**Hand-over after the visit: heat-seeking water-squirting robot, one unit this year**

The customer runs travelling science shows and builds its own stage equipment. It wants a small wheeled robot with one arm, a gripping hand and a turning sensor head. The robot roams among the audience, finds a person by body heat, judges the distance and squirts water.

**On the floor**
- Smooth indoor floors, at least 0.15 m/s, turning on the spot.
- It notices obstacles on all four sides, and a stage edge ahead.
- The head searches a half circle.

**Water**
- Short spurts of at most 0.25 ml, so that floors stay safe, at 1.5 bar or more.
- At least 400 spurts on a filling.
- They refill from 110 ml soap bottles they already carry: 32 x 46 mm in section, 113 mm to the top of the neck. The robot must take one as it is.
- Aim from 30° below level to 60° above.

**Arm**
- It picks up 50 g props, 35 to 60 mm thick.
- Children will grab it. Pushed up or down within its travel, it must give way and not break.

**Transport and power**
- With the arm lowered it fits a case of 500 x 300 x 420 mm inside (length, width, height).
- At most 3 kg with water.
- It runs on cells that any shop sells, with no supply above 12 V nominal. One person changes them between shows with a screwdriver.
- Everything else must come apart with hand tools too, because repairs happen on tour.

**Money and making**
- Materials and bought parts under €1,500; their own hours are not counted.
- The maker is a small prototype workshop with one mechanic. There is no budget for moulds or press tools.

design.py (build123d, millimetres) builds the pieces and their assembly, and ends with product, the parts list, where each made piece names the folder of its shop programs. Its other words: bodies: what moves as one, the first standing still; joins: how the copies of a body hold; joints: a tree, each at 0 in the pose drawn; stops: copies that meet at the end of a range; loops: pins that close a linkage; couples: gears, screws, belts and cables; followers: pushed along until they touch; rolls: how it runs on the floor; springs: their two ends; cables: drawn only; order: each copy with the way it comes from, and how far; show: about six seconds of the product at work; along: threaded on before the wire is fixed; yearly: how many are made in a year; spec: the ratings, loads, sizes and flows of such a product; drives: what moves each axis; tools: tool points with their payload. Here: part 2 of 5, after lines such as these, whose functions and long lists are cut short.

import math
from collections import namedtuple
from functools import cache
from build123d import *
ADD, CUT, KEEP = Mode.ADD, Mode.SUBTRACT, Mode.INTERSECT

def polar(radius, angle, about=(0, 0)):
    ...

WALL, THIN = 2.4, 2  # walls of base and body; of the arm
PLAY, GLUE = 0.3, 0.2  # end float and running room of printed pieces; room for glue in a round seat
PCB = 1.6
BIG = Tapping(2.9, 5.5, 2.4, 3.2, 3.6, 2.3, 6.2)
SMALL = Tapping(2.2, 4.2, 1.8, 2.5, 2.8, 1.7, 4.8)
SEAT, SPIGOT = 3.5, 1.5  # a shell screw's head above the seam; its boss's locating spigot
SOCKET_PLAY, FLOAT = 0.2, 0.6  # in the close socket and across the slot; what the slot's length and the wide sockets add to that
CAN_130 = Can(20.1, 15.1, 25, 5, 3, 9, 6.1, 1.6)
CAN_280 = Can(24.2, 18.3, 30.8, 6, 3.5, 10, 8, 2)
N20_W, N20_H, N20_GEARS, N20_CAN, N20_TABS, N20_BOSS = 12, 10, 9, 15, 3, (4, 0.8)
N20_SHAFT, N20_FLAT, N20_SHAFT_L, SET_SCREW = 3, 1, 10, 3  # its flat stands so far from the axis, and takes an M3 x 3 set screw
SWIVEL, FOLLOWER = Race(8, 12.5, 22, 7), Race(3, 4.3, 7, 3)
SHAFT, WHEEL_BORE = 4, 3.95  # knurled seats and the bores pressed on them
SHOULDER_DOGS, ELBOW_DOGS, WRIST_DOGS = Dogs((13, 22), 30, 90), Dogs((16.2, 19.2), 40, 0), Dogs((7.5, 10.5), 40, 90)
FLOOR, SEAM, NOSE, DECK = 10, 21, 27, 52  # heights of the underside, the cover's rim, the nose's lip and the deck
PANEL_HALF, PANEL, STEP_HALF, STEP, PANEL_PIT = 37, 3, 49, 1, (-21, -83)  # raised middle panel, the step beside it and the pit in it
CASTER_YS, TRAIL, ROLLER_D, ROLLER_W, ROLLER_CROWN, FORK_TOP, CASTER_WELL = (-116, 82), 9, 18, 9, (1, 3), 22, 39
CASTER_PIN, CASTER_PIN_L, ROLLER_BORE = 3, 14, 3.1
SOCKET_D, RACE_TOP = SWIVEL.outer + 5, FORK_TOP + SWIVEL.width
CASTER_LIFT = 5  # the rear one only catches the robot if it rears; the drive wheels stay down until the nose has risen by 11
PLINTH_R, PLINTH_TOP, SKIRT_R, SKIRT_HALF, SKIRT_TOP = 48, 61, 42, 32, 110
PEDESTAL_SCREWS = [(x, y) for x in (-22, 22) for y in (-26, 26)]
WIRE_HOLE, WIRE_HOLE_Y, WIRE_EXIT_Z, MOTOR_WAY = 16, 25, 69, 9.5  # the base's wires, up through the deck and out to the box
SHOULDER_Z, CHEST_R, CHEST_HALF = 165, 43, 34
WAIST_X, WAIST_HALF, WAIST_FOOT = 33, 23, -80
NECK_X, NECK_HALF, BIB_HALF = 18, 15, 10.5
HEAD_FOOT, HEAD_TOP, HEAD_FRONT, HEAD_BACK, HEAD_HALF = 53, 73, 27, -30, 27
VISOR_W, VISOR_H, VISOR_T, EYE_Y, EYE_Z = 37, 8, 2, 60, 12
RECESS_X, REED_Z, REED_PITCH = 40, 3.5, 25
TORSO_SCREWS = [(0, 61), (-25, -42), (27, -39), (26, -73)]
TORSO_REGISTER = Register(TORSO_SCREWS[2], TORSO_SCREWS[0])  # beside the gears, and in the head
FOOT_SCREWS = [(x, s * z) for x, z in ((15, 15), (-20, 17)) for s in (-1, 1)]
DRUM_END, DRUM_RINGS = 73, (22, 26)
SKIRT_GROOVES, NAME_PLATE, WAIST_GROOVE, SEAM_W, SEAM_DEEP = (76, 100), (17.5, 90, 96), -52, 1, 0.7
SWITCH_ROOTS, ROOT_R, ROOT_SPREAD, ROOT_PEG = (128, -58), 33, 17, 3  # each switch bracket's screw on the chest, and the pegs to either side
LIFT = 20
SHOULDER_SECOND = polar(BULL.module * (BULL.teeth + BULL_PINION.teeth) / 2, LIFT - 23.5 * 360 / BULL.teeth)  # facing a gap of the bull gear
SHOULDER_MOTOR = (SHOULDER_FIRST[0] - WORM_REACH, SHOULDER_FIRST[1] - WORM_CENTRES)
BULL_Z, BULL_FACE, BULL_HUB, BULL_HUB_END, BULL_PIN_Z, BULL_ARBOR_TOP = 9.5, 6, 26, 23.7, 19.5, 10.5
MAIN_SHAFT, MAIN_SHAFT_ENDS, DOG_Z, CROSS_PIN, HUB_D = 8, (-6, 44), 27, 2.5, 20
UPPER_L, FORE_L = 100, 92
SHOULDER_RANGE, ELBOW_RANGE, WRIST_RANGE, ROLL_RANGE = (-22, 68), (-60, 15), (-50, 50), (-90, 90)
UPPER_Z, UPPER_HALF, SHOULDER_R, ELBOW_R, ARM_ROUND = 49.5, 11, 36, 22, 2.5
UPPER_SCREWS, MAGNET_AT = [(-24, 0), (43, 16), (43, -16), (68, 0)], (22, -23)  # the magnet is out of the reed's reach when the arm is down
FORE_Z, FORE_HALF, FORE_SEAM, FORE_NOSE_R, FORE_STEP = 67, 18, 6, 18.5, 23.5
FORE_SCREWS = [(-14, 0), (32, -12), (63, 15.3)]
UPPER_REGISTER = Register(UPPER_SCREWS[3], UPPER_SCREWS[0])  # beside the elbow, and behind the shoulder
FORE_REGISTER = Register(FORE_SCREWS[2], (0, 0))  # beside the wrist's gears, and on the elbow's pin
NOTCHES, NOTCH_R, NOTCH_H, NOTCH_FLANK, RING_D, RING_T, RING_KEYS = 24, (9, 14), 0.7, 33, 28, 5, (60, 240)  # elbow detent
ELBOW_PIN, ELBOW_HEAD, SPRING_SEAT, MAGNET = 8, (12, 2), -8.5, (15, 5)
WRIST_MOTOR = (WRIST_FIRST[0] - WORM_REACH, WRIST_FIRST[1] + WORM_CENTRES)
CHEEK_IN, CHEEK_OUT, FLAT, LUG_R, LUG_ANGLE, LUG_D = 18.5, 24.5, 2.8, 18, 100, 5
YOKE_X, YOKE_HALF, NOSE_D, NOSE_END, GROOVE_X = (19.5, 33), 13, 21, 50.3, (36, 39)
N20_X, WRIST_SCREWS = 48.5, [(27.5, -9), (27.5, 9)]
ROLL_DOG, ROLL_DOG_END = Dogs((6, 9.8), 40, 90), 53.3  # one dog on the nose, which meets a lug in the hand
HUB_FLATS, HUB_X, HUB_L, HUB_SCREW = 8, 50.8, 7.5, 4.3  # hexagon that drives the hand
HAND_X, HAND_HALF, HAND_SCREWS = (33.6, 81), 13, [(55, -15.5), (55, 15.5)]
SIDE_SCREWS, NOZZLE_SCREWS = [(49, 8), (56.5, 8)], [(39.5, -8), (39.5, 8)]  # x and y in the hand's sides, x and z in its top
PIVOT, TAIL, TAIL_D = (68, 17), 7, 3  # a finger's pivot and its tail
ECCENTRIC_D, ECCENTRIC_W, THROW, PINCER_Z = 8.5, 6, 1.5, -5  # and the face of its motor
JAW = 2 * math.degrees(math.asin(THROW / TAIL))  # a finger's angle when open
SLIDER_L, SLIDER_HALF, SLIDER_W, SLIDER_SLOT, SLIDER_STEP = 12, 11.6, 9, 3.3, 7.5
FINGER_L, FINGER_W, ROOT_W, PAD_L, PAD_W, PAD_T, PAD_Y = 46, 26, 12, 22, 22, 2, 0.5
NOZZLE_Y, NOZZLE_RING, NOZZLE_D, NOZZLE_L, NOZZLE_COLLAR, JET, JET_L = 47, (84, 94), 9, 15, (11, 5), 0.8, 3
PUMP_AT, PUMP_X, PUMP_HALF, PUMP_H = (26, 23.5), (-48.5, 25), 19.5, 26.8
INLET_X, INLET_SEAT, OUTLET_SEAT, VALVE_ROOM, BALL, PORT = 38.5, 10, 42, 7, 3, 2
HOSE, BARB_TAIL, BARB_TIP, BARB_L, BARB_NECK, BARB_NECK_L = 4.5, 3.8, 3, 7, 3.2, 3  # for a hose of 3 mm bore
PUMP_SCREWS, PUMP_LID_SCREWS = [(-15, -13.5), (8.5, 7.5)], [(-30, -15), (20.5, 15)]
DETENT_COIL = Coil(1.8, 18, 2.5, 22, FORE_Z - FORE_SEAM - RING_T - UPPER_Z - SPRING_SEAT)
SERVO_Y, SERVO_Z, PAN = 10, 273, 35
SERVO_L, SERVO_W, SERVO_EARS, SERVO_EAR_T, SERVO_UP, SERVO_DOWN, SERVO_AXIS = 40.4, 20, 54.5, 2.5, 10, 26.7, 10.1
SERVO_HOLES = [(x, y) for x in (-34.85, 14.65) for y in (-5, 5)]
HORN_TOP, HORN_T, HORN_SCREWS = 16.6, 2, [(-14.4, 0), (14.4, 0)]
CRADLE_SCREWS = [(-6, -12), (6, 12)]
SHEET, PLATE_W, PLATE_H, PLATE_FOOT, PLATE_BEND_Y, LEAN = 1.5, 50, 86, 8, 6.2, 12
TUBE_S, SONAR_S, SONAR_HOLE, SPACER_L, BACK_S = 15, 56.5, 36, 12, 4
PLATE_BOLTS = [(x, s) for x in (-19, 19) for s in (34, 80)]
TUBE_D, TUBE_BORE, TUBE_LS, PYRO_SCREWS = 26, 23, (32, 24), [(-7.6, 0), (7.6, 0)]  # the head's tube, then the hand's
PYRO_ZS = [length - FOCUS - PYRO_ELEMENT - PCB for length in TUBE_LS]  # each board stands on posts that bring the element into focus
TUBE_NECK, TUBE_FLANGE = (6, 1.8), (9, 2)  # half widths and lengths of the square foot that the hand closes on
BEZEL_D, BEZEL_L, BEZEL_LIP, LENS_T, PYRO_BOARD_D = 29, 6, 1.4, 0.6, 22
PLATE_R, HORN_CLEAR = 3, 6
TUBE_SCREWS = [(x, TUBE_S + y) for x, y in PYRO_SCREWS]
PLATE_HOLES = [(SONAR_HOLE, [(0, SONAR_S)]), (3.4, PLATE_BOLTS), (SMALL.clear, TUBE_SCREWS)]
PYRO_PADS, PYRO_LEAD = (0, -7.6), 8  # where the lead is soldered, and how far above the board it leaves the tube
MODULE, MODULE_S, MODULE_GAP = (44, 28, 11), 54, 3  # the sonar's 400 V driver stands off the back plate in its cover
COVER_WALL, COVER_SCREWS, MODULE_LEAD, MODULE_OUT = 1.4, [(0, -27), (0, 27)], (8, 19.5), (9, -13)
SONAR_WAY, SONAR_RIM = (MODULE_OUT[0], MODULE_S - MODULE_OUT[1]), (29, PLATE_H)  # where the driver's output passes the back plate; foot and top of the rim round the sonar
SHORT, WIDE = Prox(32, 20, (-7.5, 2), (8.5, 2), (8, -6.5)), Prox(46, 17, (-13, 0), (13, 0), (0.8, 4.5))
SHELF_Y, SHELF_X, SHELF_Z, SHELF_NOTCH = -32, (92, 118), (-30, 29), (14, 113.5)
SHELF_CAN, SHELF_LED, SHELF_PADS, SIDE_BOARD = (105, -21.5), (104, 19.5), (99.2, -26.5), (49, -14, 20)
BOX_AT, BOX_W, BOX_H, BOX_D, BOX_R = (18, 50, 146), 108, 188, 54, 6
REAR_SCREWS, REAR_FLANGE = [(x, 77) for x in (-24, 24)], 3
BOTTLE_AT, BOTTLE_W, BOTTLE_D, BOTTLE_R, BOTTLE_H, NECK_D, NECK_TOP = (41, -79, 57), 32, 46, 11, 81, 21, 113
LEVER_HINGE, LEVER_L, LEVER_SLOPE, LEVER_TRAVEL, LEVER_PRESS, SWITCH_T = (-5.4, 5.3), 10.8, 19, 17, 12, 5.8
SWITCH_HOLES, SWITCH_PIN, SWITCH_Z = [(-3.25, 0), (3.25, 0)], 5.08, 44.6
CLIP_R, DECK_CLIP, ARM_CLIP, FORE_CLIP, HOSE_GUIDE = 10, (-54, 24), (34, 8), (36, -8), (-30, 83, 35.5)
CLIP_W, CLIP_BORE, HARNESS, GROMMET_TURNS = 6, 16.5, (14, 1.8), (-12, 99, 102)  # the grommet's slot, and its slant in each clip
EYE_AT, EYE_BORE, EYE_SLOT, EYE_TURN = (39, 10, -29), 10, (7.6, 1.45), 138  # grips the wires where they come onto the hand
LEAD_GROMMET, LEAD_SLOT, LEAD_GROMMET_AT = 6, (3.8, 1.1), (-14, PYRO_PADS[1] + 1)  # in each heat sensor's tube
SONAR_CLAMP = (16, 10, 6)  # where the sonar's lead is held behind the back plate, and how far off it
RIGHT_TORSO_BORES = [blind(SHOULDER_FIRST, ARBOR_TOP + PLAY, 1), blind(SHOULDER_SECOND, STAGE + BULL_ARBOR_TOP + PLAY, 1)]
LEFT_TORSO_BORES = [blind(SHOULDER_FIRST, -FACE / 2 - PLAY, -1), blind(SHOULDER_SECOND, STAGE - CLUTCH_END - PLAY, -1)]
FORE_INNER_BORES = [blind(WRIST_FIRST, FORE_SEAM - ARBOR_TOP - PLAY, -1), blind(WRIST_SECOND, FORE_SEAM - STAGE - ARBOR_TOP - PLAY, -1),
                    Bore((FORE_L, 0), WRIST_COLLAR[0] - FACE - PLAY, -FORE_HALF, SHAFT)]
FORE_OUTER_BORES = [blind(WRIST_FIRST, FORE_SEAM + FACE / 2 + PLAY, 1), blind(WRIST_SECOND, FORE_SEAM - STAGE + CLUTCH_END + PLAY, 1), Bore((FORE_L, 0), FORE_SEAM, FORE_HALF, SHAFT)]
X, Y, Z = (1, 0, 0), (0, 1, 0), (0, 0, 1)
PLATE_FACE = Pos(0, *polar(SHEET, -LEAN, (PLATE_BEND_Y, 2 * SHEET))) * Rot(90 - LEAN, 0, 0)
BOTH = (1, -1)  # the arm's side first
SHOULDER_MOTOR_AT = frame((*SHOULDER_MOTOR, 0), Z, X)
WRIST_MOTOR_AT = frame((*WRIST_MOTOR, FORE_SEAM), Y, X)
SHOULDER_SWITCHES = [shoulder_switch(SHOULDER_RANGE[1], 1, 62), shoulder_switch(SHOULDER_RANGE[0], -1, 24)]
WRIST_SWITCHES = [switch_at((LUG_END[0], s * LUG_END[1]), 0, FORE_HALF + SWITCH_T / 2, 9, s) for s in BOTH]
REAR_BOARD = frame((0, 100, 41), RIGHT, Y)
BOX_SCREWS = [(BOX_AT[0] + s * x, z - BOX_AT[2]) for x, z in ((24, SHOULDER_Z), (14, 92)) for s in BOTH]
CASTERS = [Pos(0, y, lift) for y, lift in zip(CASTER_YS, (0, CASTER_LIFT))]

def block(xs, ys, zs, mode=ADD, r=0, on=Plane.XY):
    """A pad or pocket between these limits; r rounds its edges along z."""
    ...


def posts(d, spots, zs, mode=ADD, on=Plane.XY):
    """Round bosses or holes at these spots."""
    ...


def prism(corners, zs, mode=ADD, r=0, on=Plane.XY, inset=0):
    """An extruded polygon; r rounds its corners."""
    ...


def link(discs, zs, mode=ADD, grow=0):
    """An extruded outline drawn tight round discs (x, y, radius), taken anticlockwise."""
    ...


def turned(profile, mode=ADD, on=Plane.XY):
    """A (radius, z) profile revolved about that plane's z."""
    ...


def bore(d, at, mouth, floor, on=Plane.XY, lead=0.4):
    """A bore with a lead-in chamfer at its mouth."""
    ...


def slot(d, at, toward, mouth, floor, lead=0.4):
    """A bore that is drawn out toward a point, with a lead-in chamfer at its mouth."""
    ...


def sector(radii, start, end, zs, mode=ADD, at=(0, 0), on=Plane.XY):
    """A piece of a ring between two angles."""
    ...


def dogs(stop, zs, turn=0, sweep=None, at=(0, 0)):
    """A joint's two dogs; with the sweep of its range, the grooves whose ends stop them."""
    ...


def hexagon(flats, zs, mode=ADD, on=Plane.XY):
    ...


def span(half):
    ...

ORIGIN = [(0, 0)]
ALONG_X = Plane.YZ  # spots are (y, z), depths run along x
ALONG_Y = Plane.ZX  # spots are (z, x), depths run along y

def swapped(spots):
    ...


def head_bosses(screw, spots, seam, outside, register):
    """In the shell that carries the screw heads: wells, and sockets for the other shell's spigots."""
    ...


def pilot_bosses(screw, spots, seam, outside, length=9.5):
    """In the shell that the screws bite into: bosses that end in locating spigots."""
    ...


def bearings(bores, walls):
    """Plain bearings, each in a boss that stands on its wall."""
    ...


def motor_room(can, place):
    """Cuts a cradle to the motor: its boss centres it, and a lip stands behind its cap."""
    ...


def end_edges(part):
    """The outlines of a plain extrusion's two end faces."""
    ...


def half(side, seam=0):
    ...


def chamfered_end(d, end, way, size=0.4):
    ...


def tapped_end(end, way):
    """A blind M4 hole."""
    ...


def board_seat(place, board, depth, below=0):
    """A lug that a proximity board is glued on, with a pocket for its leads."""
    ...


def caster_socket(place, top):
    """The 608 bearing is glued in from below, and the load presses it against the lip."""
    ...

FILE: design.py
def make_caster_fork():
    axle, crown, post = (TRAIL, ROLLER_D / 2), FORK_TOP - 3.5, SWIVEL.bore - 0.1
    with BuildPart() as fork:
        prism([(-6, crown + 2.5), (TRAIL - 4, axle[1] - 4), (TRAIL + 4, axle[1] - 4), (TRAIL + 1, crown + 2.5)], span(ROLLER_W / 2 + 3), on=ALONG_X, r=1)
        block(span(ROLLER_W / 2 + PLAY), span(20), (0, crown), CUT)
        turned([(0, crown), (10.5, crown), (10.5, FORK_TOP - 0.8), (SWIVEL.inner / 2, FORK_TOP - 0.8), (SWIVEL.inner / 2, FORK_TOP), (post / 2, FORK_TOP)] + chamfered_end(post, RACE_TOP - 0.1, 1))
        posts(CASTER_PIN + GLUE, [axle], span(ROLLER_W), CUT, ALONG_X)
        bore(BIG.pilot, (0, 0), RACE_TOP - 0.1, crown + 1, lead=0.3)
    return fork.part


def make_caster_roller():
    """Crowned, so that it turns on the spot without scrubbing."""
    r, (drop, slope) = ROLLER_D / 2, ROLLER_CROWN
    with BuildPart() as roller:
        turned([(0, 0), (r - drop, 0), (r, slope), (r, ROLLER_W - slope), (r - drop, ROLLER_W), (0, ROLLER_W)])
        bore(ROLLER_BORE, (0, 0), ROLLER_W, 0, lead=0.2)
    return roller.part


def make_caster_bracket():
    x, y = REAR_SCREWS[1]
    with BuildPart() as bracket:
        block(span(x + 5), (y - 6, y + 6), (DECK - REAR_FLANGE, DECK), r=4)
        board_seat(REAR_BOARD, SHORT, 7)
        caster_socket(CASTERS[1], DECK - CASTER_LIFT)
        posts(BIG.clear, REAR_SCREWS, (DECK - REAR_FLANGE, DECK), CUT)
    return bracket.part


def make_sensor_stand():
    with BuildPart() as stand:
        board_seat(Location(), SHORT, 11, below=1)
        block(span(SHORT.length / 2 - THIN), (THIN - SHORT.width / 2, SHORT.width / 2 - THIN), (-11, -4.5), CUT)
    return stand.part


def make_wire_clip():
    with BuildPart() as clip:
        posts(2 * CLIP_R, [(0, CLIP_R)], span(CLIP_W / 2))
        block(span(6), (0, 3), span(CLIP_W / 2))
        posts(CLIP_BORE, [(0, CLIP_R)], span(CLIP_W / 2), CUT)
        block(span(1.25), (CLIP_R, 2 * CLIP_R), span(CLIP_W / 2), CUT)  # the wires go in one by one
    return clip.part


def slotted_grommet(hole, slot):
    """Pushed sideways over a row of wires and then into its hole, it squeezes them by a tenth."""
    with BuildPart() as grommet:
        posts(hole - 0.1, ORIGIN, (0, CLIP_W))
        block((-slot[0] / 2, hole), span(slot[1] / 2), (0, CLIP_W), CUT, r=0.4)
    return grommet.part


def make_cable_grommet():
    return slotted_grommet(CLIP_BORE, HARNESS)


def make_hand_grommet():
    return slotted_grommet(EYE_BORE, EYE_SLOT)


def make_lead_grommet():
    return slotted_grommet(LEAD_GROMMET, LEAD_SLOT)


def make_lead_clamp():
    """The sonar's 2 mm lead is pressed in through the slit."""
    high = SONAR_CLAMP[2]
    with BuildPart() as clamp:
        block(span(4), span(CLIP_W / 2), (0, 1.5), r=1)
        block(span(2.2), span(CLIP_W / 2), (0, high + 2))
        posts(1.9, [(high, 0)], span(CLIP_W), CUT, ALONG_Y)
        block(span(0.7), span(CLIP_W), (high, high + 2), CUT)
    return clamp.part


def make_bottle_cradle():
    """A shallow cup that stands half on the raised panel and half on the deck."""
    floor = DECK + PANEL - BOTTLE_AT[2]
    with BuildPart() as cradle:
        block(span(BOTTLE_W / 2 + 1.8), span(BOTTLE_D / 2 + 1.8), (floor, 16), r=BOTTLE_R + 1.8)
        block(span(BOTTLE_W / 2 + PLAY), span(BOTTLE_D / 2 + PLAY), (0, 16), CUT, r=BOTTLE_R + PLAY)
        block((PANEL_HALF - BOTTLE_AT[0] + 4, BOTTLE_W / 2 - 1), (-6, 12), (floor - PANEL, floor), r=2)
    return cradle.part


# ---------------------------------------------------------------- torso
def skirt(inset, zs, mode=ADD):
    with BuildSketch(Plane.XY.offset(zs[0])) as outline:
        Circle(SKIRT_R - inset)
        Rectangle(2 * (SKIRT_HALF - inset), 3 * SKIRT_R, mode=KEEP)
        fillet(outline.vertices(), 4)
    extrude(outline.sketch, zs[1] - zs[0], Z, mode=mode)


def make_pedestal():
    foot, shelf = DECK + PANEL, SHOULDER_Z + WAIST_FOOT
    fixings = [(z, BOX_AT[0] - x) for x, y in BOX_SCREWS[2:] for z in [y + BOX_AT[2]]]
    with BuildPart() as pedestal:
        skirt(0, (PLINTH_TOP - 1, SKIRT_TOP))
        chamfer(pedestal.faces().sort_by(Axis.Z)[-1].edges(), 1.2)
        turned([(0, foot), (PLINTH_R, foot), (PLINTH_R, PLINTH_TOP - 1.5), (PLINTH_R - 1.5, PLINTH_TOP), (0, PLINTH_TOP)])
        with BuildPart(mode=Mode.PRIVATE) as sunk:  # grooves round the skirt, the seam down its middle and the name plate's recess
            for z in SKIRT_GROOVES:
                posts(2 * PLINTH_R, ORIGIN, (z - SEAM_W / 2, z + SEAM_W / 2))
            block(span(SEAM_W / 2), (-PLINTH_R, 0), (PLINTH_TOP, SKIRT_TOP))
            block(span(NAME_PLATE[0]), (-PLINTH_R, 0), NAME_PLATE[1:])
            skirt(SEAM_DEEP, (PLINTH_TOP, SKIRT_TOP), CUT)
        add(sunk.part, mode=CUT)
        skirt(WALL, (foot, shelf - WALL), CUT)
        skirt(WALL, (shelf, SKIRT_TOP - WALL), CUT)
        posts(8, fixings, (WAIST_X + 0.5, SKIRT_R - 3.5), on=ALONG_Y)
        posts(7, fixings, (SKIRT_R - 4, SKIRT_R), on=ALONG_Y)
        posts(BIG.pilot, fixings, (WAIST_X, SKIRT_R), CUT, ALONG_Y)
        block(span(WAIST_HALF + PLAY), span(WAIST_X + PLAY), (shelf, SKIRT_TOP), CUT, r=6)
        posts(7.5, PEDESTAL_SCREWS + [(0, -PLINTH_R + 12)], (foot, shelf - 1))
        for spot in PEDESTAL_SCREWS:
            bore(BIG.pilot, spot, foot, foot + 9, lead=0.3)
        bore(4.2, (0, -PLINTH_R + 12), foot, foot + 2.5)
        posts(BIG.clear, [(-z, -x) for x, z in FOOT_SCREWS], (shelf - WALL, shelf), CUT)
        block(span(MOTOR_WAY), (WIRE_HOLE_Y - 1, WIRE_HOLE_Y + 6), (shelf - WALL, shelf), CUT, r=2)
        posts(WIRE_HOLE - 1, [(WIRE_EXIT_Z, 0)], (SKIRT_R - 5, SKIRT_R), CUT, ALONG_Y)
    return pedestal.part


@cache
def torso_skin(inset):
    with BuildPart() as head:
        prism([(HEAD_BACK, HEAD_FOOT), (HEAD_FRONT, HEAD_FOOT), (HEAD_FRONT, HEAD_TOP - 6), (HEAD_FRONT - 12, HEAD_TOP), (HEAD_BACK, HEAD_TOP)], span(HEAD_HALF + 1), inset=inset)
        plan = [(HEAD_HALF, HEAD_BACK - 1), (HEAD_HALF, 8), (21, HEAD_FRONT + 1)]
        prism(plan + [(-z, x) for z, x in plan[::-1]], (HEAD_FOOT - 1, HEAD_TOP + 1), KEEP, on=ALONG_Y, inset=inset)
        if not inset:
            fillet(head.edges(), 1.5)
    with BuildPart() as skin:
        posts(2 * (CHEST_R - inset), ORIGIN, span(CHEST_HALF - inset))
        fillet(end_edges(skin), 3 - inset)
        block(span(WAIST_HALF - inset), span(WAIST_X - inset), (WAIST_FOOT + inset, 0), r=6 - inset, on=ALONG_Y)
        block(span(NECK_HALF - inset), span(NECK_X - inset), (0, HEAD_FOOT + 4), r=5 - inset, on=ALONG_Y)
        add(head.part)
    return skin.part


@cache
def torso_shell():
    floor, (motor_x, motor_y) = WAIST_FOOT + WALL, SHOULDER_MOTOR
    box_fixings = [(0, x - BOX_AT[0]) for x, _ in BOX_SCREWS[:2]]
    reed_fixings = [(2, REED_Z + s * REED_PITCH / 2) for s in BOTH]
    with BuildPart() as shell:
        add(torso_skin(0))
        prism([polar(CHEST_R - 1, 32), polar(CHEST_R + 2.5, 32), polar(CHEST_R + 3.5, 50), (NECK_X - 1, HEAD_FOOT - 8), (NECK_X - 1, 30)], span(BIB_HALF), r=0.8)
        for y in (14.5, -16):  # grooves across the chest
            posts(1, [polar(CHEST_R, math.degrees(math.asin(y / CHEST_R)))], span(CHEST_HALF), CUT)
        with BuildPart(mode=Mode.PRIVATE) as groove:  # and round the waist
            ys = (WAIST_GROOVE - SEAM_W / 2, WAIST_GROOVE + SEAM_W / 2)
            block(span(CHEST_R), span(CHEST_R), ys, on=ALONG_Y)
            block(span(WAIST_HALF - SEAM_DEEP), span(WAIST_X - SEAM_DEEP), ys, CUT, 6 - SEAM_DEEP, ALONG_Y)
        add(groove.part, mode=CUT)
        add(torso_skin(WALL), mode=CUT)
        block((RECESS_X - THIN, RECESS_X), span(13.5), span(25))
        block((RECESS_X, CHEST_R), (-12, 8), span(23), CUT)
        posts(6, reed_fixings, (RECESS_X - 5, RECESS_X), on=ALONG_X)
        posts(SMALL.pilot, reed_fixings, (RECESS_X - 5, RECESS_X), CUT, ALONG_X)
        block((HEAD_FRONT - 5, HEAD_FRONT - 1), (EYE_Y - 5.5, EYE_Y + 5.5), span(VISOR_W / 2 + 1))
        block((HEAD_FRONT - VISOR_T - 0.5, HEAD_FRONT), (EYE_Y - VISOR_H / 2 - 0.15, EYE_Y + VISOR_H / 2 + 0.15), span(VISOR_W / 2 + 0.15), CUT)
        posts(6.4, [(EYE_Y, s * EYE_Z) for s in BOTH], (HEAD_FRONT - 6, HEAD_FRONT), CUT, ALONG_X)
        inside = span(WAIST_HALF - 1)
        block((motor_x - 6, motor_x), (floor, motor_y + 11), inside)
        block((motor_x, motor_x + 2), (floor, motor_y + 5.5), inside)
        block((motor_x - CAN_280.body - 1.5, motor_x - 22), (floor, motor_y + 11), inside)
        motor_room(CAN_280, SHOULDER_MOTOR_AT)
        posts(7, swapped(FOOT_SCREWS), (floor, floor + 6), on=ALONG_Y)
        posts(BIG.pilot, swapped(FOOT_SCREWS), (WAIST_FOOT, floor + 6), CUT, ALONG_Y)
        block(span(MOTOR_WAY), (-WAIST_X + WALL, motor_x - CAN_280.body + 1), (WAIST_FOOT, motor_y - 5), CUT, on=ALONG_Y)  # the motor's wires go down here
        cradle = [(-x, -y) for x, y in CRADLE_SCREWS]
        posts(7, cradle, (HEAD_TOP - 8, HEAD_TOP - 1), on=ALONG_Y)
        posts(BIG.pilot, cradle, (HEAD_TOP - 8, HEAD_TOP), CUT, ALONG_Y)
        posts(7, box_fixings, (-CHEST_R, 8 - CHEST_R), on=ALONG_X)
        posts(BIG.pilot, box_fixings, (-CHEST_R, 8 - CHEST_R), CUT, ALONG_X)
        posts(7, [(EYE_Y + 2, 0)], (HEAD_BACK, HEAD_BACK + WALL), CUT, ALONG_X)  # for the eyes' wires
    return shell.part


def bracket_pegs(root):
    return [polar(ROOT_R, root + s * ROOT_SPREAD) for s in BOTH]


def make_right_torso():
    with BuildPart() as torso:
        add(torso_shell())
        half(1)
        pilot_bosses(BIG, TORSO_SCREWS[:1], 0, HEAD_HALF)
        pilot_bosses(BIG, TORSO_SCREWS[1:], 0, WAIST_HALF)
        block((SHOULDER_SECOND[0] - 4.5, SHOULDER_SECOND[0] + 4.5), (-CHEST_R, SHOULDER_SECOND[1]), (WAIST_HALF - WALL, WAIST_HALF))
        bearings(RIGHT_TORSO_BORES, (WAIST_HALF - 1, WAIST_HALF))
        for root in SWITCH_ROOTS:  # for the switch brackets
            posts(6, [polar(ROOT_R, root), *bracket_pegs(root)], (CHEST_HALF - 7, CHEST_HALF - 1))
            bore(SMALL.pilot, polar(ROOT_R, root), CHEST_HALF, CHEST_HALF - 6, lead=0.3)
            datum, clock = bracket_pegs(root)
            bore(ROOT_PEG + SOCKET_PLAY, datum, CHEST_HALF, CHEST_HALF - 4, lead=0.3)
            slot(ROOT_PEG + SOCKET_PLAY, clock, datum, CHEST_HALF, CHEST_HALF - 4, lead=0.3)
        posts(HUB_D + 8, ORIGIN, (BULL_HUB_END + PLAY, CHEST_HALF))  # the shoulder's plain bearing
        bore(HUB_D + PLAY, (0, 0), CHEST_HALF, BULL_HUB_END, lead=0.6)
        rim, outer = UPPER_Z - UPPER_HALF - PLAY, SHOULDER_DOGS.radii[1] + PLAY + 1.5
        turned([(14 + PLAY, CHEST_HALF), (outer, CHEST_HALF), (outer, rim), (14 + PLAY, rim)])  # ring that holds the stops' grooves
        dogs(SHOULDER_DOGS, (CHEST_HALF, rim), LIFT, SHOULDER_RANGE)
    return torso.part


def make_left_torso():
    with BuildPart() as torso:
        add(torso_shell())
        half(-1)
        head_bosses(BIG, TORSO_SCREWS[:1], 0, -HEAD_HALF, TORSO_REGISTER)
        head_bosses(BIG, TORSO_SCREWS[1:], 0, -WAIST_HALF, TORSO_REGISTER)
        bearings(LEFT_TORSO_BORES, (1 - WAIST_HALF, 0.5 - WAIST_HALF))
        block((SHOULDER_SECOND[0] - 3.5, SHOULDER_SECOND[0] + 3.5), (-CHEST_R, SHOULDER_SECOND[1]), (0.5 - WAIST_HALF, WALL - WAIST_HALF))
        posts(MAIN_SHAFT + 6, ORIGIN, (1 - CHEST_HALF, BULL_Z - PLAY))
        for k in range(4):  # ribs to the far bearing
            prism([(0, 1 - CHEST_HALF), (28, 1 - CHEST_HALF), (6, -2), (0, -2)], span(1), on=Plane(Rot(0, 0, 45 + 90 * k) * Rot(90, 0, 0)))
        bore(MAIN_SHAFT + 0.2, (0, 0), BULL_Z - PLAY, MAIN_SHAFT_ENDS[0] - 1, lead=0.6)
        turned([(35, -CHEST_HALF), (36.8, -CHEST_HALF), (36.8, -CHEST_HALF - 1.5), (35, -CHEST_HALF - 1.5)])  # locates the drum
        bore(BIG.pilot, (0, 0), -CHEST_HALF, 8 - CHEST_HALF, lead=0.3)
    return torso.part


def make_shoulder_drum():
    length = DRUM_END - CHEST_HALF
    with BuildPart() as drum:
        turned([(0, 0), (40, 0), (37.5, 13), (24.5, 18), (21.5, length), (0, length)])
        fillet(drum.edges().filter_by(GeomType.CIRCLE).filter_by(lambda e: e.center().Z > 1), 3)
        for z in DRUM_RINGS:  # grooves round its nose
            floor = 24.5 - 3 * (z - 18) / (length - 18) - SEAM_DEEP
            turned([(floor, z - SEAM_W / 2), (floor + 2, z - SEAM_W / 2), (floor + 2, z + SEAM_W / 2), (floor, z + SEAM_W / 2)], CUT)
        turned([(4.5, 0), (37.1, 0), (37.1, 2), (35.2, 11.2), (22.5, 16.3), (19.5, length - THIN - 1), (18, length - THIN), (4.5, length - THIN)], CUT)
        bore(BIG.well, (0, 0), length, WALL)
        posts(BIG.clear, ORIGIN, (0, WALL), CUT)
    return drum.part


def make_visor():
    with BuildPart() as visor:
        block(span(VISOR_W / 2), span(VISOR_H / 2), (0, VISOR_T), r=1)
        posts(5.1, [(s * EYE_Z, 0) for s in BOTH], (0, VISOR_T), CUT)
    return visor.part


def switch_pegs(place):
    posts(1.9, SWITCH_HOLES, (0, SWITCH_T), on=Plane(place))


def switch_bracket(place, root, size, guide=None):
    """A plate with a pad and pegs for a limit switch; two more pegs and a sunk screw locate it on the chest."""
    middle, screw, pegs = (place * Pos(0, -1, 0)).position, polar(ROOT_R, root), bracket_pegs(root)
    plate = (CHEST_HALF, UPPER_Z - UPPER_HALF - 1)
    with BuildPart() as bracket:
        for a in pegs:
            link([(*a, 4.5), (middle.X, middle.Y, size)], plate)
            link([(*a, 4.4), (*screw, 5)], plate)
        prism([*pegs, (middle.X, middle.Y)], plate)
        for spot in pegs:
            turned(chamfered_end(ROOT_PEG, CHEST_HALF - 3, -1)[::-1] + [(ROOT_PEG / 2, CHEST_HALF), (0, CHEST_HALF)], on=Plane(Pos(*spot, 0)))
        posts(SMALL.well, [screw], (CHEST_HALF + 1.6, plate[1]), CUT)
        posts(SMALL.clear, [screw], plate, CUT)
        flat = Plane(Pos(0, 0, -place.position.Z) * place)
        way = flat.z_dir.Z
        block(span(6.4), (-1.5, 5), (way * (CHEST_HALF + 1), way * (SWITCH_Z - SWITCH_T / 2)), on=flat)
        switch_pegs(place)
        if guide:  # a sleeve that leads the hose
            x, y, z = guide
            block((y - 6.5, y + 6.5), (z - 5, z + 12), (x - 6, x + 6), r=5, on=ALONG_X)
            block((x - 5, x + 5), (middle.Y, y), plate)
            posts(HOSE + 0.5, [(y, z)], (x - 12, x + 20), CUT, ALONG_X)
    return bracket.part


def make_upper_switch_bracket():
    return switch_bracket(SHOULDER_SWITCHES[0], SWITCH_ROOTS[0], 11, HOSE_GUIDE)


def make_lower_switch_bracket():
    return switch_bracket(SHOULDER_SWITCHES[1], SWITCH_ROOTS[1], 11)


# ---------------------------------------------------------------- head
def make_servo_cradle():
    foot, middle = SHOULDER_Z + HEAD_TOP - SERVO_Z, SERVO_AXIS - SERVO_L / 2
    with BuildPart() as cradle:
        block((middle - 29, middle + 29), span(SERVO_W / 2), (foot, 0), r=2)
        block((middle - SERVO_L / 2 - 0.25, middle + SERVO_L / 2 + 0.25), span(SERVO_W), (foot + WALL, 0), CUT)
        block(span(4.5), (1 - SERVO_DOWN, 12 - SERVO_DOWN), (SERVO_AXIS, SERVO_AXIS + 10), CUT, r=1.5, on=ALONG_X)  # window for the lead and its plug
        for spot in SERVO_HOLES:
            bore(BIG.pilot, spot, 0, -9, lead=0.3)
        posts(BIG.clear, [(y - SERVO_Y, -x) for x, y in CRADLE_SCREWS], (foot, foot + WALL), CUT)
    return cradle.part


def make_head_plate():
    bend = (PLATE_BEND_Y, 2 * SHEET)
    face = Plane(PLATE_FACE)
    with BuildPart() as plate:
        with BuildSketch(Plane.YZ):
            with BuildLine():
                for r in (SHEET, 2 * SHEET):
                    CenterArc(bend, r, -90, 90 - LEAN)
                for angle in (-90, -LEAN):
                    Line(polar(SHEET, angle, bend), polar(2 * SHEET, angle, bend))
            make_face()
        extrude(amount=PLATE_W / 2, both=True)
        block(span(PLATE_W / 2), (-PLATE_FOOT, PLATE_BEND_Y), (0, SHEET))
        fillet(plate.edges().filter_by(Axis.Z).group_by(Axis.Y)[0], PLATE_R)
        block(span(PLATE_W / 2), (0, PLATE_H), (-SHEET, 0), on=face)
        fillet(plate.edges().filter_by(Axis(face.origin, face.z_dir)).group_by(Axis.Z)[-1], PLATE_R)
        for d, spots in PLATE_HOLES:
            posts(d, spots, span(SHEET), CUT, face)
        posts(SMALL.clear, HORN_SCREWS, (0, SHEET), CUT)
        posts(HORN_CLEAR, ORIGIN, (0, SHEET), CUT)  # clears the horn's own screw
    return plate.part


def make_back_plate():
    with BuildPart() as plate:
        block(span(PLATE_W / 2), (BACK_S, PLATE_H), (0, SHEET), r=PLATE_R)
        posts(3.4, PLATE_BOLTS, (0, SHEET), CUT)
        posts(6, TUBE_SCREWS, (0, SHEET), CUT)  # for the driver
        posts(LEAD_GROMMET, [SONAR_WAY], (0, SHEET), CUT)  # for the sonar's two wires, in a grommet
        posts(SMALL.pilot, [(x, MODULE_S + y) for x, y in COVER_SCREWS], (0, SHEET), CUT)
    return plate.part


def make_sonar_rim():
    """Keeps fingers out of the gap behind the sonar; the plates' bolts run through its four posts."""
    foot, top = SONAR_RIM
    with BuildPart() as rim:
        block(span(PLATE_W / 2), (foot, top), (0, SPACER_L), r=PLATE_R)
        block(span(PLATE_W / 2 - THIN), (foot + THIN, top - THIN), (0, SPACER_L), CUT, r=PLATE_R - THIN)
        posts(9, PLATE_BOLTS, (0, SPACER_L))
        posts(3.4, PLATE_BOLTS, (0, SPACER_L), CUT)
    return rim.part


def make_sonar_cover():
    """The module is glued on its two ledges, with the solder side toward the plate."""
    x, y, z = MODULE[1] / 2 + 0.2, MODULE[0] / 2 + 0.2, MODULE_GAP + MODULE[2] + 0.4
    with BuildPart() as cover:
        block(span(x + COVER_WALL), span(y + COVER_WALL), (0, z + COVER_WALL), r=COVER_WALL)
        chamfer(cover.faces().sort_by(Axis.Z)[-1].edges(), 0.6)
        link([(*spot, 3.5) for spot in COVER_SCREWS], (0, THIN))
        block(span(x), span(y), (0, MODULE_GAP + PCB), CUT)
        block(span(x - 2), span(y), (0, z), CUT)
        posts(SMALL.clear, COVER_SCREWS, (0, THIN), CUT)
        bore(3, MODULE_LEAD, z + COVER_WALL, z)
    return cover.part


def sensor_tube(length, board):
    turned([(0, 0), (TUBE_D / 2, 0), (TUBE_D / 2, length - 0.4), (TUBE_D / 2 - 0.4, length), (TUBE_BORE / 2, length), (TUBE_BORE / 2, THIN), (0, THIN)])
    posts(5, PYRO_SCREWS, (THIN, board))
    posts(SMALL.pilot, PYRO_SCREWS, (0, board), CUT)
    posts(LEAD_GROMMET, [(LEAD_GROMMET_AT[1], board + PYRO_LEAD)], (-TUBE_D, 0), CUT, ALONG_X)


def make_head_tube():
    """Its posts take the board's screws from the front and the plate's from behind."""
    with BuildPart() as tube:
        sensor_tube(TUBE_LS[0], PYRO_ZS[0])
    return tube.part


def tube_foot(on, play=0, mode=ADD):
    (neck, neck_l), (flange, flange_l) = TUBE_NECK, TUBE_FLANGE
    block(span(neck + play), span(neck + play), (-neck_l, 0), mode, on=on)
    block(span(flange + play), span(flange + play), (-neck_l - flange_l - play, play - neck_l), mode, on=on)


def make_hand_tube():
    with BuildPart() as tube:
        sensor_tube(TUBE_LS[1], PYRO_ZS[1])
        tube_foot(Plane.XY)
    return tube.part


def make_bezel():
    """Glued over the tube's mouth, it traps the lens; z = 0 is the lens's face."""
    outer, grip, back = BEZEL_D / 2, (TUBE_D + GLUE) / 2, BEZEL_LIP - BEZEL_L
    with BuildPart() as bezel:
        turned([(TUBE_BORE / 2, 0), (grip, 0), (grip, back + 0.3), (grip + 0.3, back), (outer, back), (outer, BEZEL_LIP - 0.6), (outer - 0.6, BEZEL_LIP), (TUBE_BORE / 2, BEZEL_LIP)])
    return bezel.part


# ---------------------------------------------------------------- arm
def arm_skin(discs, half_width, inset):
    with BuildPart() as skin:
        link(discs, span(half_width - inset), grow=-inset)
        fillet(end_edges(skin), ARM_ROUND - inset)
    return skin.part


@cache
def upper_arm_shell():
    discs = [(0, 0, SHOULDER_R), (UPPER_L, 0, ELBOW_R)]
    with BuildPart() as shell:
        add(arm_skin(discs, UPPER_HALF, 0))
        add(arm_skin(discs, UPPER_HALF, THIN), mode=CUT)
    return shell.part


def make_upper_arm_inner():
    elbow, chest, hub_end, dog = (UPPER_L, 0), CHEST_HALF + PLAY - UPPER_Z, BULL_HUB_END + 0.5 - UPPER_Z, DOG_Z - UPPER_Z
    with BuildPart() as arm:
        add(upper_arm_shell())
        half(-1)
        pilot_bosses(BIG, UPPER_SCREWS, 0, -UPPER_HALF)
        # hub that turns in the torso, with a slot for the shaft's dog pin
        turned(chamfered_end(HUB_D, hub_end, -1, 0.6)[::-1] + [(HUB_D / 2, chest), (14, chest), (14, THIN - UPPER_HALF), (8, THIN - UPPER_HALF), (8, -2), (0, -2)])
        for k in range(6):
            block((7, SHOULDER_R - 1.5), span(0.8), (THIN - UPPER_HALF, -3), on=Plane(Rot(0, 0, 30 + 60 * k)))
        bore(MAIN_SHAFT + 0.15, (0, 0), hub_end, MAIN_SHAFT_ENDS[1] + 0.5 - UPPER_Z)
        posts(4.3, ORIGIN, (hub_end, 0), CUT)
        block(span(8.3), span(CROSS_PIN / 2 + 0.05), (hub_end, dog + CROSS_PIN / 2), CUT)
        dogs(SHOULDER_DOGS, (chest, -UPPER_HALF))
        posts(MAGNET[0] + 4, [MAGNET_AT], (THIN - UPPER_HALF, MAGNET[1] + 1.6 - UPPER_HALF))
        bore(MAGNET[0] + GLUE, MAGNET_AT, -UPPER_HALF, MAGNET[1] - UPPER_HALF, lead=0.3)
        posts(DETENT_COIL.outer + 4, [elbow], (THIN - UPPER_HALF, SPRING_SEAT))
        posts(DETENT_COIL.outer - 2 * DETENT_COIL.wire - 0.8, [elbow], (SPRING_SEAT, 3))
        bore(ELBOW_PIN + 0.2, elbow, 3, -UPPER_HALF)
    return arm.part

def make_upper_arm_outer():
    elbow = (UPPER_L, 0)
    with BuildPart() as arm:
        add(upper_arm_shell())
        half(1)
        head_bosses(BIG, UPPER_SCREWS, 0, UPPER_HALF, UPPER_REGISTER)
        posts(13.6, ORIGIN, (0, UPPER_HALF))
        bore(10.4, (0, 0), UPPER_HALF, 0, lead=0.8)
        turned([(27, UPPER_HALF), (27, UPPER_HALF - 0.5), (28.5, UPPER_HALF - 0.5), (28.5, UPPER_HALF)], CUT)  # ring round the shoulder
        # pocket of the detent ring, and the grooves that limit the elbow
        posts(2 * ELBOW_R - 2, [elbow], (3, UPPER_HALF - THIN))
        bore(RING_D + 0.5, elbow, UPPER_HALF, 0, lead=0.3)
        for angle in RING_KEYS:
            block((0, RING_D / 2 + 2.8), span(2.15), (3, UPPER_HALF), CUT, on=Plane(Pos(*elbow, 0) * Rot(0, 0, angle - LIFT)))
        dogs(ELBOW_DOGS, (UPPER_HALF - 3.5, UPPER_HALF), -LIFT, ELBOW_RANGE, elbow)
    return arm.part


def notches(count, z, grow, mode):
    """Radial vees that point up from z."""
    foot = NOTCH_H / math.tan(math.radians(NOTCH_FLANK))
    for k in range(count):
        on = Plane(Rot(0, 0, 360 * k / count) * ALONG_X.location)
        prism([(-foot, z), (foot, z), (0, z + NOTCH_H)], (NOTCH_R[0] + 0.3 - grow, NOTCH_R[1] - 0.3 + grow), mode, on=on)


def make_detent_ring():
    with BuildPart() as ring:
        posts(RING_D, ORIGIN, (-RING_T, 0))
        for angle in RING_KEYS:
            block((0, RING_D / 2 + 2.5), span(2), (-RING_T, 0), on=Plane(Rot(0, 0, angle)))
        notches(NOTCHES // 2, 0, 0, ADD)
        bore(ELBOW_PIN + PLAY, (0, 0), 0, -RING_T, lead=0.3)
    return ring.part


def make_elbow_pin():
    (head, high), end = ELBOW_HEAD, UPPER_Z - UPPER_HALF - FORE_Z
    with BuildPart() as pin:
        turned(chamfered_end(ELBOW_PIN, end, -1, 0.5)[::-1] + [(ELBOW_PIN / 2, FORE_HALF), (head / 2, FORE_HALF)] + chamfered_end(head, FORE_HALF + high, 1, 0.6))
        block(span(0.6), span(head), (FORE_HALF + high - 1, FORE_HALF + high), CUT)  # slot for a screwdriver
        tapped_end(end, 1)
    return pin.part


@cache
def forearm_shell():
    discs, (motor_x, motor_y) = [(0, 0, ELBOW_R), (FORE_L, 0, FORE_NOSE_R)], WRIST_MOTOR
    pads = [(-y, PUMP_AT[0] + x) for x, y in PUMP_SCREWS]
    with BuildPart() as room:
        add(arm_skin(discs, FORE_HALF, THIN))
        block((-ELBOW_R, FORE_STEP + THIN), span(ELBOW_R), (-FORE_HALF, 3 - FORE_SEAM), CUT)
        # the motor's cradle
        block((motor_x - 6, motor_x), (motor_y - 12, ELBOW_R), (-5, FORE_HALF), CUT)
        block((motor_x - 6, motor_x - 4), (motor_y - 12, ELBOW_R), span(FORE_HALF), CUT)
        block((motor_x, motor_x + 2), (motor_y - 5, ELBOW_R), (-1, FORE_HALF), CUT)
        block((motor_x - CAN_130.body - 1.5, motor_x - 18), (motor_y - 12, ELBOW_R), span(FORE_HALF), CUT)
    with BuildPart() as shell:
        add(arm_skin(discs, FORE_HALF, 0))
        block((-ELBOW_R, FORE_STEP), span(ELBOW_R), (-FORE_HALF, -FORE_SEAM), CUT)
        add(room.part, mode=CUT)
        posts(6, pads, (PUMP_AT[1] - 7, PUMP_AT[1]), on=ALONG_Y)
        posts(SMALL.pilot, pads, (PUMP_AT[1] - 7, PUMP_AT[1]), CUT, ALONG_Y)
        motor_room(CAN_130, WRIST_MOTOR_AT)
        posts(ELBOW_PIN + 6, ORIGIN, (1 - FORE_SEAM, FORE_HALF - 1))
        bore(ELBOW_PIN + 0.05, (0, 0), FORE_HALF, -FORE_SEAM)
        posts(5, [(FORE_SEAM, 12)], (-ELBOW_R, 4 - ELBOW_R), CUT, ALONG_Y)  # for the motor's wires
        for s in BOTH:  # grooves that limit the wrist
            posts(25, [(FORE_L, 0)], (s * (FORE_HALF - 4.5), s * (FORE_HALF - 1)))
            dogs(WRIST_DOGS, (s * (FORE_HALF - 3), s * FORE_HALF), 0, WRIST_RANGE, (FORE_L, 0))
    return shell.part


def make_forearm_inner():
    with BuildPart() as arm:
        add(forearm_shell())
        half(-1, FORE_SEAM)
        pilot_bosses(SMALL, FORE_SCREWS[:1], FORE_SEAM, -FORE_SEAM)
        pilot_bosses(SMALL, FORE_SCREWS[1:], FORE_SEAM, -FORE_HALF)
        bearings(FORE_INNER_BORES, 3 * [1 - FORE_HALF])
        notches(NOTCHES, -FORE_SEAM, 0.3, CUT)
        dogs(ELBOW_DOGS, (-FORE_SEAM - 3.5, -FORE_SEAM))
    return arm.part


def make_forearm_outer():
    with BuildPart() as arm:
        add(forearm_shell())
        half(1, FORE_SEAM)
        head_bosses(SMALL, FORE_SCREWS, FORE_SEAM, FORE_HALF, FORE_REGISTER)
        bearings(FORE_OUTER_BORES, 3 * [FORE_HALF - 1])
        slot(ELBOW_PIN + SOCKET_PLAY, FORE_REGISTER.clock, FORE_REGISTER.datum, FORE_HALF, FORE_SEAM)  # only the inner shell fits the elbow's pin closely
        for place in WRIST_SWITCHES:
            switch_pegs(place)
    return arm.part


def wrist_half(side):
    """A cheek beside the forearm, half the yoke, and half the nose that the hand turns on."""
    cheek, front = (side * CHEEK_IN, side * CHEEK_OUT), N20_X - N20_GEARS - PLAY
    with BuildPart() as wrist:
        prism([(0, YOKE_X[0]), (CHEEK_OUT, YOKE_X[0]), (CHEEK_OUT, YOKE_X[1] - 7), (CHEEK_OUT - 8, YOKE_X[1]), (0, YOKE_X[1])], span(YOKE_HALF), on=ALONG_Y)
        if side < 0:
            mirror(about=Plane.XY, mode=Mode.REPLACE)
        link([(0, 0, YOKE_HALF - 1), (12, 0, YOKE_HALF - 1)], cheek)
        nose, groove = NOSE_D / 2, NOSE_D / 2 - 1.3
        turned([(0, YOKE_X[1]), (nose, YOKE_X[1]), (nose, GROOVE_X[0]), (groove, GROOVE_X[0]), (groove, GROOVE_X[1]), (nose, GROOVE_X[1]), (nose, NOSE_END - 0.5), (nose - 0.5, NOSE_END), (0, NOSE_END)], on=ALONG_X)
        half(side)
        dogs(WRIST_DOGS, (side * (FORE_HALF - 2.5), cheek[0]))
        # pocket of the gear motor, with end float behind its gearbox and its can, and way of its wires
        block(span(N20_W / 2 + 0.1), span(N20_H / 2 + 0.1), (front, N20_X), CUT, on=ALONG_X)
        block(span(N20_W / 2 + 0.1), span(N20_H / 2 + 0.1), (front - N20_CAN, front), CUT, r=2.5, on=ALONG_X)
        block(span(4.5), span(3), (YOKE_X[0] + 1.3, front), CUT, on=ALONG_X)
        posts(N20_BOSS[0] + 0.2, ORIGIN, (N20_X, NOSE_END), CUT, ALONG_X)
        block((YOKE_X[0] + 1.3, front - N20_CAN), (-YOKE_HALF, 0), span(2), CUT)
        with BuildSketch(Plane.XY.offset(min(cheek))) as flat:
            Circle(SHAFT / 2 + 0.03)
            with Locations((0, FLAT + 0.03)):
                Rectangle(SHAFT, SHAFT, mode=CUT)
        if side > 0:
            sector(ROLL_DOG.radii, ROLL_DOG.angle - ROLL_DOG.width / 2, ROLL_DOG.angle + ROLL_DOG.width / 2, (NOSE_END, ROLL_DOG_END), on=ALONG_X)
            for s in BOTH:  # lugs that press the limit switches
                link([(0, 0, 7), (*polar(LUG_R, s * LUG_ANGLE), LUG_D / 2)], cheek)
            posts(SMALL.well, WRIST_SCREWS, (SEAT, CHEEK_OUT), CUT)
            posts(SMALL.clear, WRIST_SCREWS, (0, SEAT), CUT)
        else:
            posts(SMALL.pilot, WRIST_SCREWS, (-7, 0), CUT)
        extrude(flat.sketch, CHEEK_OUT - CHEEK_IN, Z, mode=CUT)
    return wrist.part


def make_wrist_outer():
    return wrist_half(1)


def make_wrist_inner():
    return wrist_half(-1)


def motor_bore(at, high):
    """A bore for a gear motor's shaft."""
    bore(N20_SHAFT + 0.05, at, 0, high, lead=0.3)


def make_roll_hub():
    with BuildPart() as hub:
        hexagon(HUB_FLATS, (0, HUB_L))
        motor_bore((0, 0), HUB_L)
        posts(SET_SCREW, [(HUB_SCREW, 0)], (0, HUB_FLATS), CUT, ALONG_Y)
    return hub.part


def make_eccentric():
    with BuildPart() as eccentric:
        posts(ECCENTRIC_D, ORIGIN, (0, ECCENTRIC_W))
        chamfer(eccentric.faces().sort_by(Axis.Z)[-1].edges(), 0.4)
        motor_bore((0, -THROW), ECCENTRIC_W)
        posts(SET_SCREW, [(ECCENTRIC_W / 2, 0)], (-THROW, ECCENTRIC_D), CUT, ALONG_Y)
    return eccentric.part


@cache
def hand_shell():
    """The halves close round the wrist's nose, the roll hub, the slider, the fingers' pins and the foot of the sensor tube."""
    pivots = [(PIVOT[0], s * PIVOT[1]) for s in BOTH]
    sleeve, rib, reach = NOSE_D / 2 + 0.2, NOSE_D / 2 - 1.1, SLIDER_L / 2 + THROW + 0.2
    xs, root = (PIVOT[0] - reach, PIVOT[0] + reach), ROOT_W / 2 + PLAY
    with BuildPart() as hand:
        block(span(HAND_HALF), span(HAND_HALF), HAND_X, r=4, on=ALONG_X)
        for s in BOTH:
            link([(*pivots[0], 5.5), (*pivots[1], 5.5)], (s * root, s * HAND_HALF))
        link([(*HAND_SCREWS[0], 3.7), (*HAND_SCREWS[1], 3.7)], span(8))
        turned([(0, HAND_X[0]), (sleeve, HAND_X[0]), (sleeve, GROOVE_X[0] + 0.2), (rib, GROOVE_X[0] + 0.2), (rib, GROOVE_X[1] - 0.2), (sleeve, GROOVE_X[1] - 0.2),
                (sleeve, ROLL_DOG_END + PLAY), (0, ROLL_DOG_END + PLAY)], CUT, ALONG_X)
        hexagon(HUB_FLATS + 0.2, (HUB_X, N20_X + N20_SHAFT_L + PLAY), CUT, ALONG_X)
        block(xs, span(HAND_HALF), span(ECCENTRIC_W / 2 + 0.2), CUT)
        for s in BOTH:
            block(xs, (s * (SLIDER_STEP - 0.2), s * HAND_HALF), span(SLIDER_W / 2 + 0.2), CUT)
            block((xs[0], HAND_X[1]), (s * (HAND_HALF - 0.8), s * 25), span(root), CUT)
            for spot in pivots:
                bore(3.3, spot, s * root, s * 10.2, lead=0.3)
            posts(SMALL.pilot, SIDE_SCREWS, (s * (HAND_HALF - 5), s * HAND_HALF), CUT)
        posts(SMALL.pilot, swapped(NOZZLE_SCREWS), (HAND_HALF - 5, HAND_HALF), CUT, ALONG_Y)
        tube_foot(ALONG_X.offset(HAND_X[1]), 0.1, CUT)
    return hand.part


def make_outer_hand_half():
    with BuildPart() as hand:
        add(hand_shell())
        half(1)
        bore(N20_SHAFT + 0.2, (PIVOT[0], 0), ECCENTRIC_W / 2 + 0.2, PINCER_Z + N20_SHAFT_L + 0.5, lead=0.3)  # steadies the pincer motor's shaft
        posts(SMALL.well, HAND_SCREWS, (SEAT, HAND_HALF), CUT)
        posts(SMALL.clear, HAND_SCREWS, (0, SEAT), CUT)
    return hand.part


def make_inner_hand_half():
    (low, high), (inner, _) = ROLL_RANGE, ROLL_DOG.radii
    with BuildPart() as hand:
        add(hand_shell())
        half(-1)
        # the lug that ends the roll; the pincer motor's pocket, and the way in for its eccentric
        sector((inner, NOSE_D / 2 + 1), ROLL_DOG.angle + ROLL_DOG.width / 2 - low, 360 + ROLL_DOG.angle - ROLL_DOG.width / 2 - high, (NOSE_END + PLAY, ROLL_DOG_END + PLAY), on=ALONG_X)
        block((PIVOT[0] - N20_W / 2 - 0.1, PIVOT[0] + N20_W / 2 + 0.1), span(N20_H / 2 + 0.1), (-HAND_HALF, PINCER_Z), CUT)
        posts(ECCENTRIC_D + 0.5, [(PIVOT[0] + THROW, 0)], (PINCER_Z, 0), CUT)
        posts(SMALL.pilot, HAND_SCREWS, (-8, 0), CUT)
    return hand.part


def make_slider():
    """The eccentric runs in its window; its two forks take the fingers' tails, and their steps guide it."""
    with BuildPart() as slider:
        block(span(SLIDER_L / 2), span(SLIDER_HALF), span(SLIDER_W / 2), r=0.6)
        for s in BOTH:
            block(span(SLIDER_L), span(SLIDER_STEP), (s * ECCENTRIC_W / 2, s * SLIDER_W), CUT)
            block(span(SLIDER_SLOT / 2), (s * (PIVOT[1] - TAIL - 2), s * SLIDER_HALF), span(SLIDER_W), CUT)
            block(span(SLIDER_SLOT / 2), span(SLIDER_HALF), (s * ECCENTRIC_W / 2, s * SLIDER_W), CUT)  # each fork's slot runs on through its steps
        block(span(ECCENTRIC_D / 2 + 0.1), span(ECCENTRIC_D / 2 + THROW + 0.2), span(SLIDER_W), CUT, r=2.5)
    return slider.part


def make_finger():
    """Drawn shut, about its pivot."""
    tail = polar(TAIL, -90 - JAW / 2)
    with BuildPart() as finger:
        prism([(0, -2.5), (FINGER_L - PAD_L - 1, -1), (FINGER_L - PAD_L - 1, PAD_Y), (FINGER_L, PAD_Y), (FINGER_L, 7), (24, 8), (0, 3.5)], span(FINGER_W / 2), r=0.5)
        plan = [(ROOT_W / 2, 0), (ROOT_W / 2, 7.5), (FINGER_W / 2, 14), (FINGER_W / 2, FINGER_L - 2), (FINGER_W / 2 - 2, FINGER_L)]
        prism(plan + [(-z, x) for z, x in plan[::-1]], span(10), KEEP, on=ALONG_Y)
        for s in BOTH:  # the back is cored between ribs
            block((17, FINGER_L - 3), (3, 10), (s * 1, s * (FINGER_W / 2 - THIN)), CUT)
        posts(8, ORIGIN, span(ROOT_W / 2))
        link([(0, 0, 2.2), (*tail, 0.9)], span(SLIDER_W / 2 - 0.5))
        posts(TAIL_D, [tail], span(SLIDER_W / 2 - 0.5))
        bore(3.2, (0, 0), ROOT_W / 2, -ROOT_W / 2, lead=0.3)
    return finger.part


def make_finger_pad():
    with BuildPart() as pad:
        block(span(PAD_L / 2), span(PAD_W / 2), (0, PAD_T), r=2)
    return pad.part


def hand_bracket(side):
    """Screwed to the hand's side, it carries a proximity board and one end of the shelf; the inner one also the pincer motor's cup and the wires' eye."""
    x, y, face = SIDE_BOARD
    clear, back, front = FINGER_W / 2 + 1.2, x - SHORT.width / 2, x + SHORT.width / 2
    with BuildPart() as bracket:
        block((back, front), (SHELF_Y - 2.5, y + SHORT.length / 2), (clear, face), r=1)
        block((back, front + 0.8), (-8, SIDE_SCREWS[0][1] + 3), (HAND_HALF, HAND_HALF + THIN), r=1)
        posts(SMALL.clear, SIDE_SCREWS, (HAND_HALF, HAND_HALF + THIN), CUT)
        block((x, SHELF_X[0] + 9), (SHELF_Y - 2.5, SHELF_Y), (clear, face))
        prism([(x, SHELF_Y), (SHELF_X[0] - 1, SHELF_Y), (x, SHELF_Y + 14)], (clear, clear + THIN))
        block((SHELF_X[0] - 3, SHELF_X[0] + 1.5), (SHELF_Y, SHELF_Y + PCB + THIN), (clear, face))  # a fork for the shelf, which is glued in the outer one only
        block((SHELF_X[0] - 0.1, SHELF_X[1]), (SHELF_Y, SHELF_Y + PCB + 0.2), (clear, face), CUT)
        block((back + 1.5, front - 1.5), (y - SHORT.length / 2 + 1.5, y + SHORT.length / 2 - 1.5), (face - 2.5, face), CUT)
        if side < 0:
            cup, can, eye = Plane(Pos(PIVOT[0], 0, 0)), N20_GEARS - PINCER_Z, (EYE_AT[0], EYE_AT[0] + CLIP_W)
            block(span(N20_W / 2 + 1.7), span(N20_H / 2 + 1.7), (HAND_HALF, can + N20_CAN + 1.8), r=2, on=cup)
            block((front - 1, PIVOT[0]), (-N20_H / 2 - 1.7, y + SHORT.length / 2), (HAND_HALF, face - 0.5))
            block(span(N20_W / 2 + 0.1), span(N20_H / 2 + 0.1), (HAND_HALF, can + 0.1), CUT, on=cup)
            block(span(N20_W / 2 + 0.1), span(N20_H / 2 + 0.1), (can, can + N20_CAN + 0.1), CUT, 2.5, cup)
            block(span(4.8), span(2), (can, can + N20_CAN + N20_TABS), CUT, on=cup)
            block(eye, (EYE_AT[1] - 6, EYE_AT[1] + 1), (HAND_HALF + 1, -EYE_AT[2]))
            posts(EYE_BORE + 3.2, [(EYE_AT[1], -EYE_AT[2])], eye, on=ALONG_X)
            posts(EYE_BORE, [(EYE_AT[1], -EYE_AT[2])], eye, CUT, ALONG_X)
            mirror(about=Plane.XY, mode=Mode.REPLACE)
    return bracket.part


def make_outer_hand_bracket():
    return hand_bracket(1)


def make_inner_hand_bracket():
    return hand_bracket(-1)


def make_nozzle_bracket():
    root, low = (HAND_X[0] + 1, HAND_X[0] + 10.5), NOZZLE_Y - NOZZLE_D / 2 - 1
    with BuildPart() as bracket:
        block(span(NOZZLE_SCREWS[1][1] + 3), root, (HAND_HALF, HAND_HALF + THIN), r=2, on=ALONG_Y)  # foot that takes its screws
        posts(SMALL.clear, swapped(NOZZLE_SCREWS), (HAND_HALF, HAND_HALF + THIN), CUT, ALONG_Y)
        prism([(root[0], HAND_HALF + 1), (root[1], HAND_HALF + 1), (root[1], 22), (NOZZLE_RING[1], low - 1.5), (NOZZLE_RING[1], low), (NOZZLE_RING[0] - 10, low), (root[0], 26)], span(2.5))
        posts(NOZZLE_D + 5, [(NOZZLE_Y, 0)], NOZZLE_RING, on=ALONG_X)
        bore(NOZZLE_D + GLUE, (NOZZLE_Y, 0), NOZZLE_RING[1], NOZZLE_RING[0], ALONG_X)
    return bracket.part


def hose_tail(root, way=1):
    """Profile of a barbed tail, from its root to its bore."""
    steps = [(BARB_NECK, 0), (BARB_NECK, BARB_NECK_L), (BARB_TAIL, BARB_NECK_L), (BARB_TAIL, BARB_NECK_L + 0.5), (BARB_TIP, BARB_L), (PORT, BARB_L)]
    return [(d / 2, root + way * z) for d, z in steps]


def make_nozzle():
    """The jet leaves at z = 0; a collar bears on the bracket's ring."""
    (collar, back), drill_point = NOZZLE_COLLAR, 0.3 * (PORT - JET)
    with BuildPart() as nozzle:
        turned([(JET / 2, 0), (collar / 2 - 2, 0), (collar / 2, -JET_L), (collar / 2, -back), (NOZZLE_D / 2, -back), (NOZZLE_D / 2, 0.4 - NOZZLE_L), (NOZZLE_D / 2 - 0.4, -NOZZLE_L)] + hose_tail(-NOZZLE_L, -1)
               + [(PORT / 2, -JET_L), (JET / 2, drill_point - JET_L)])
    return nozzle.part


# ---------------------------------------------------------------- pump
def pump_room(grow, zs, mode):
    block((PUMP_X[0] + THIN - grow, PUMP_X[1] - THIN + grow), span(PUMP_HALF - THIN + grow), zs, mode, r=2 + grow)
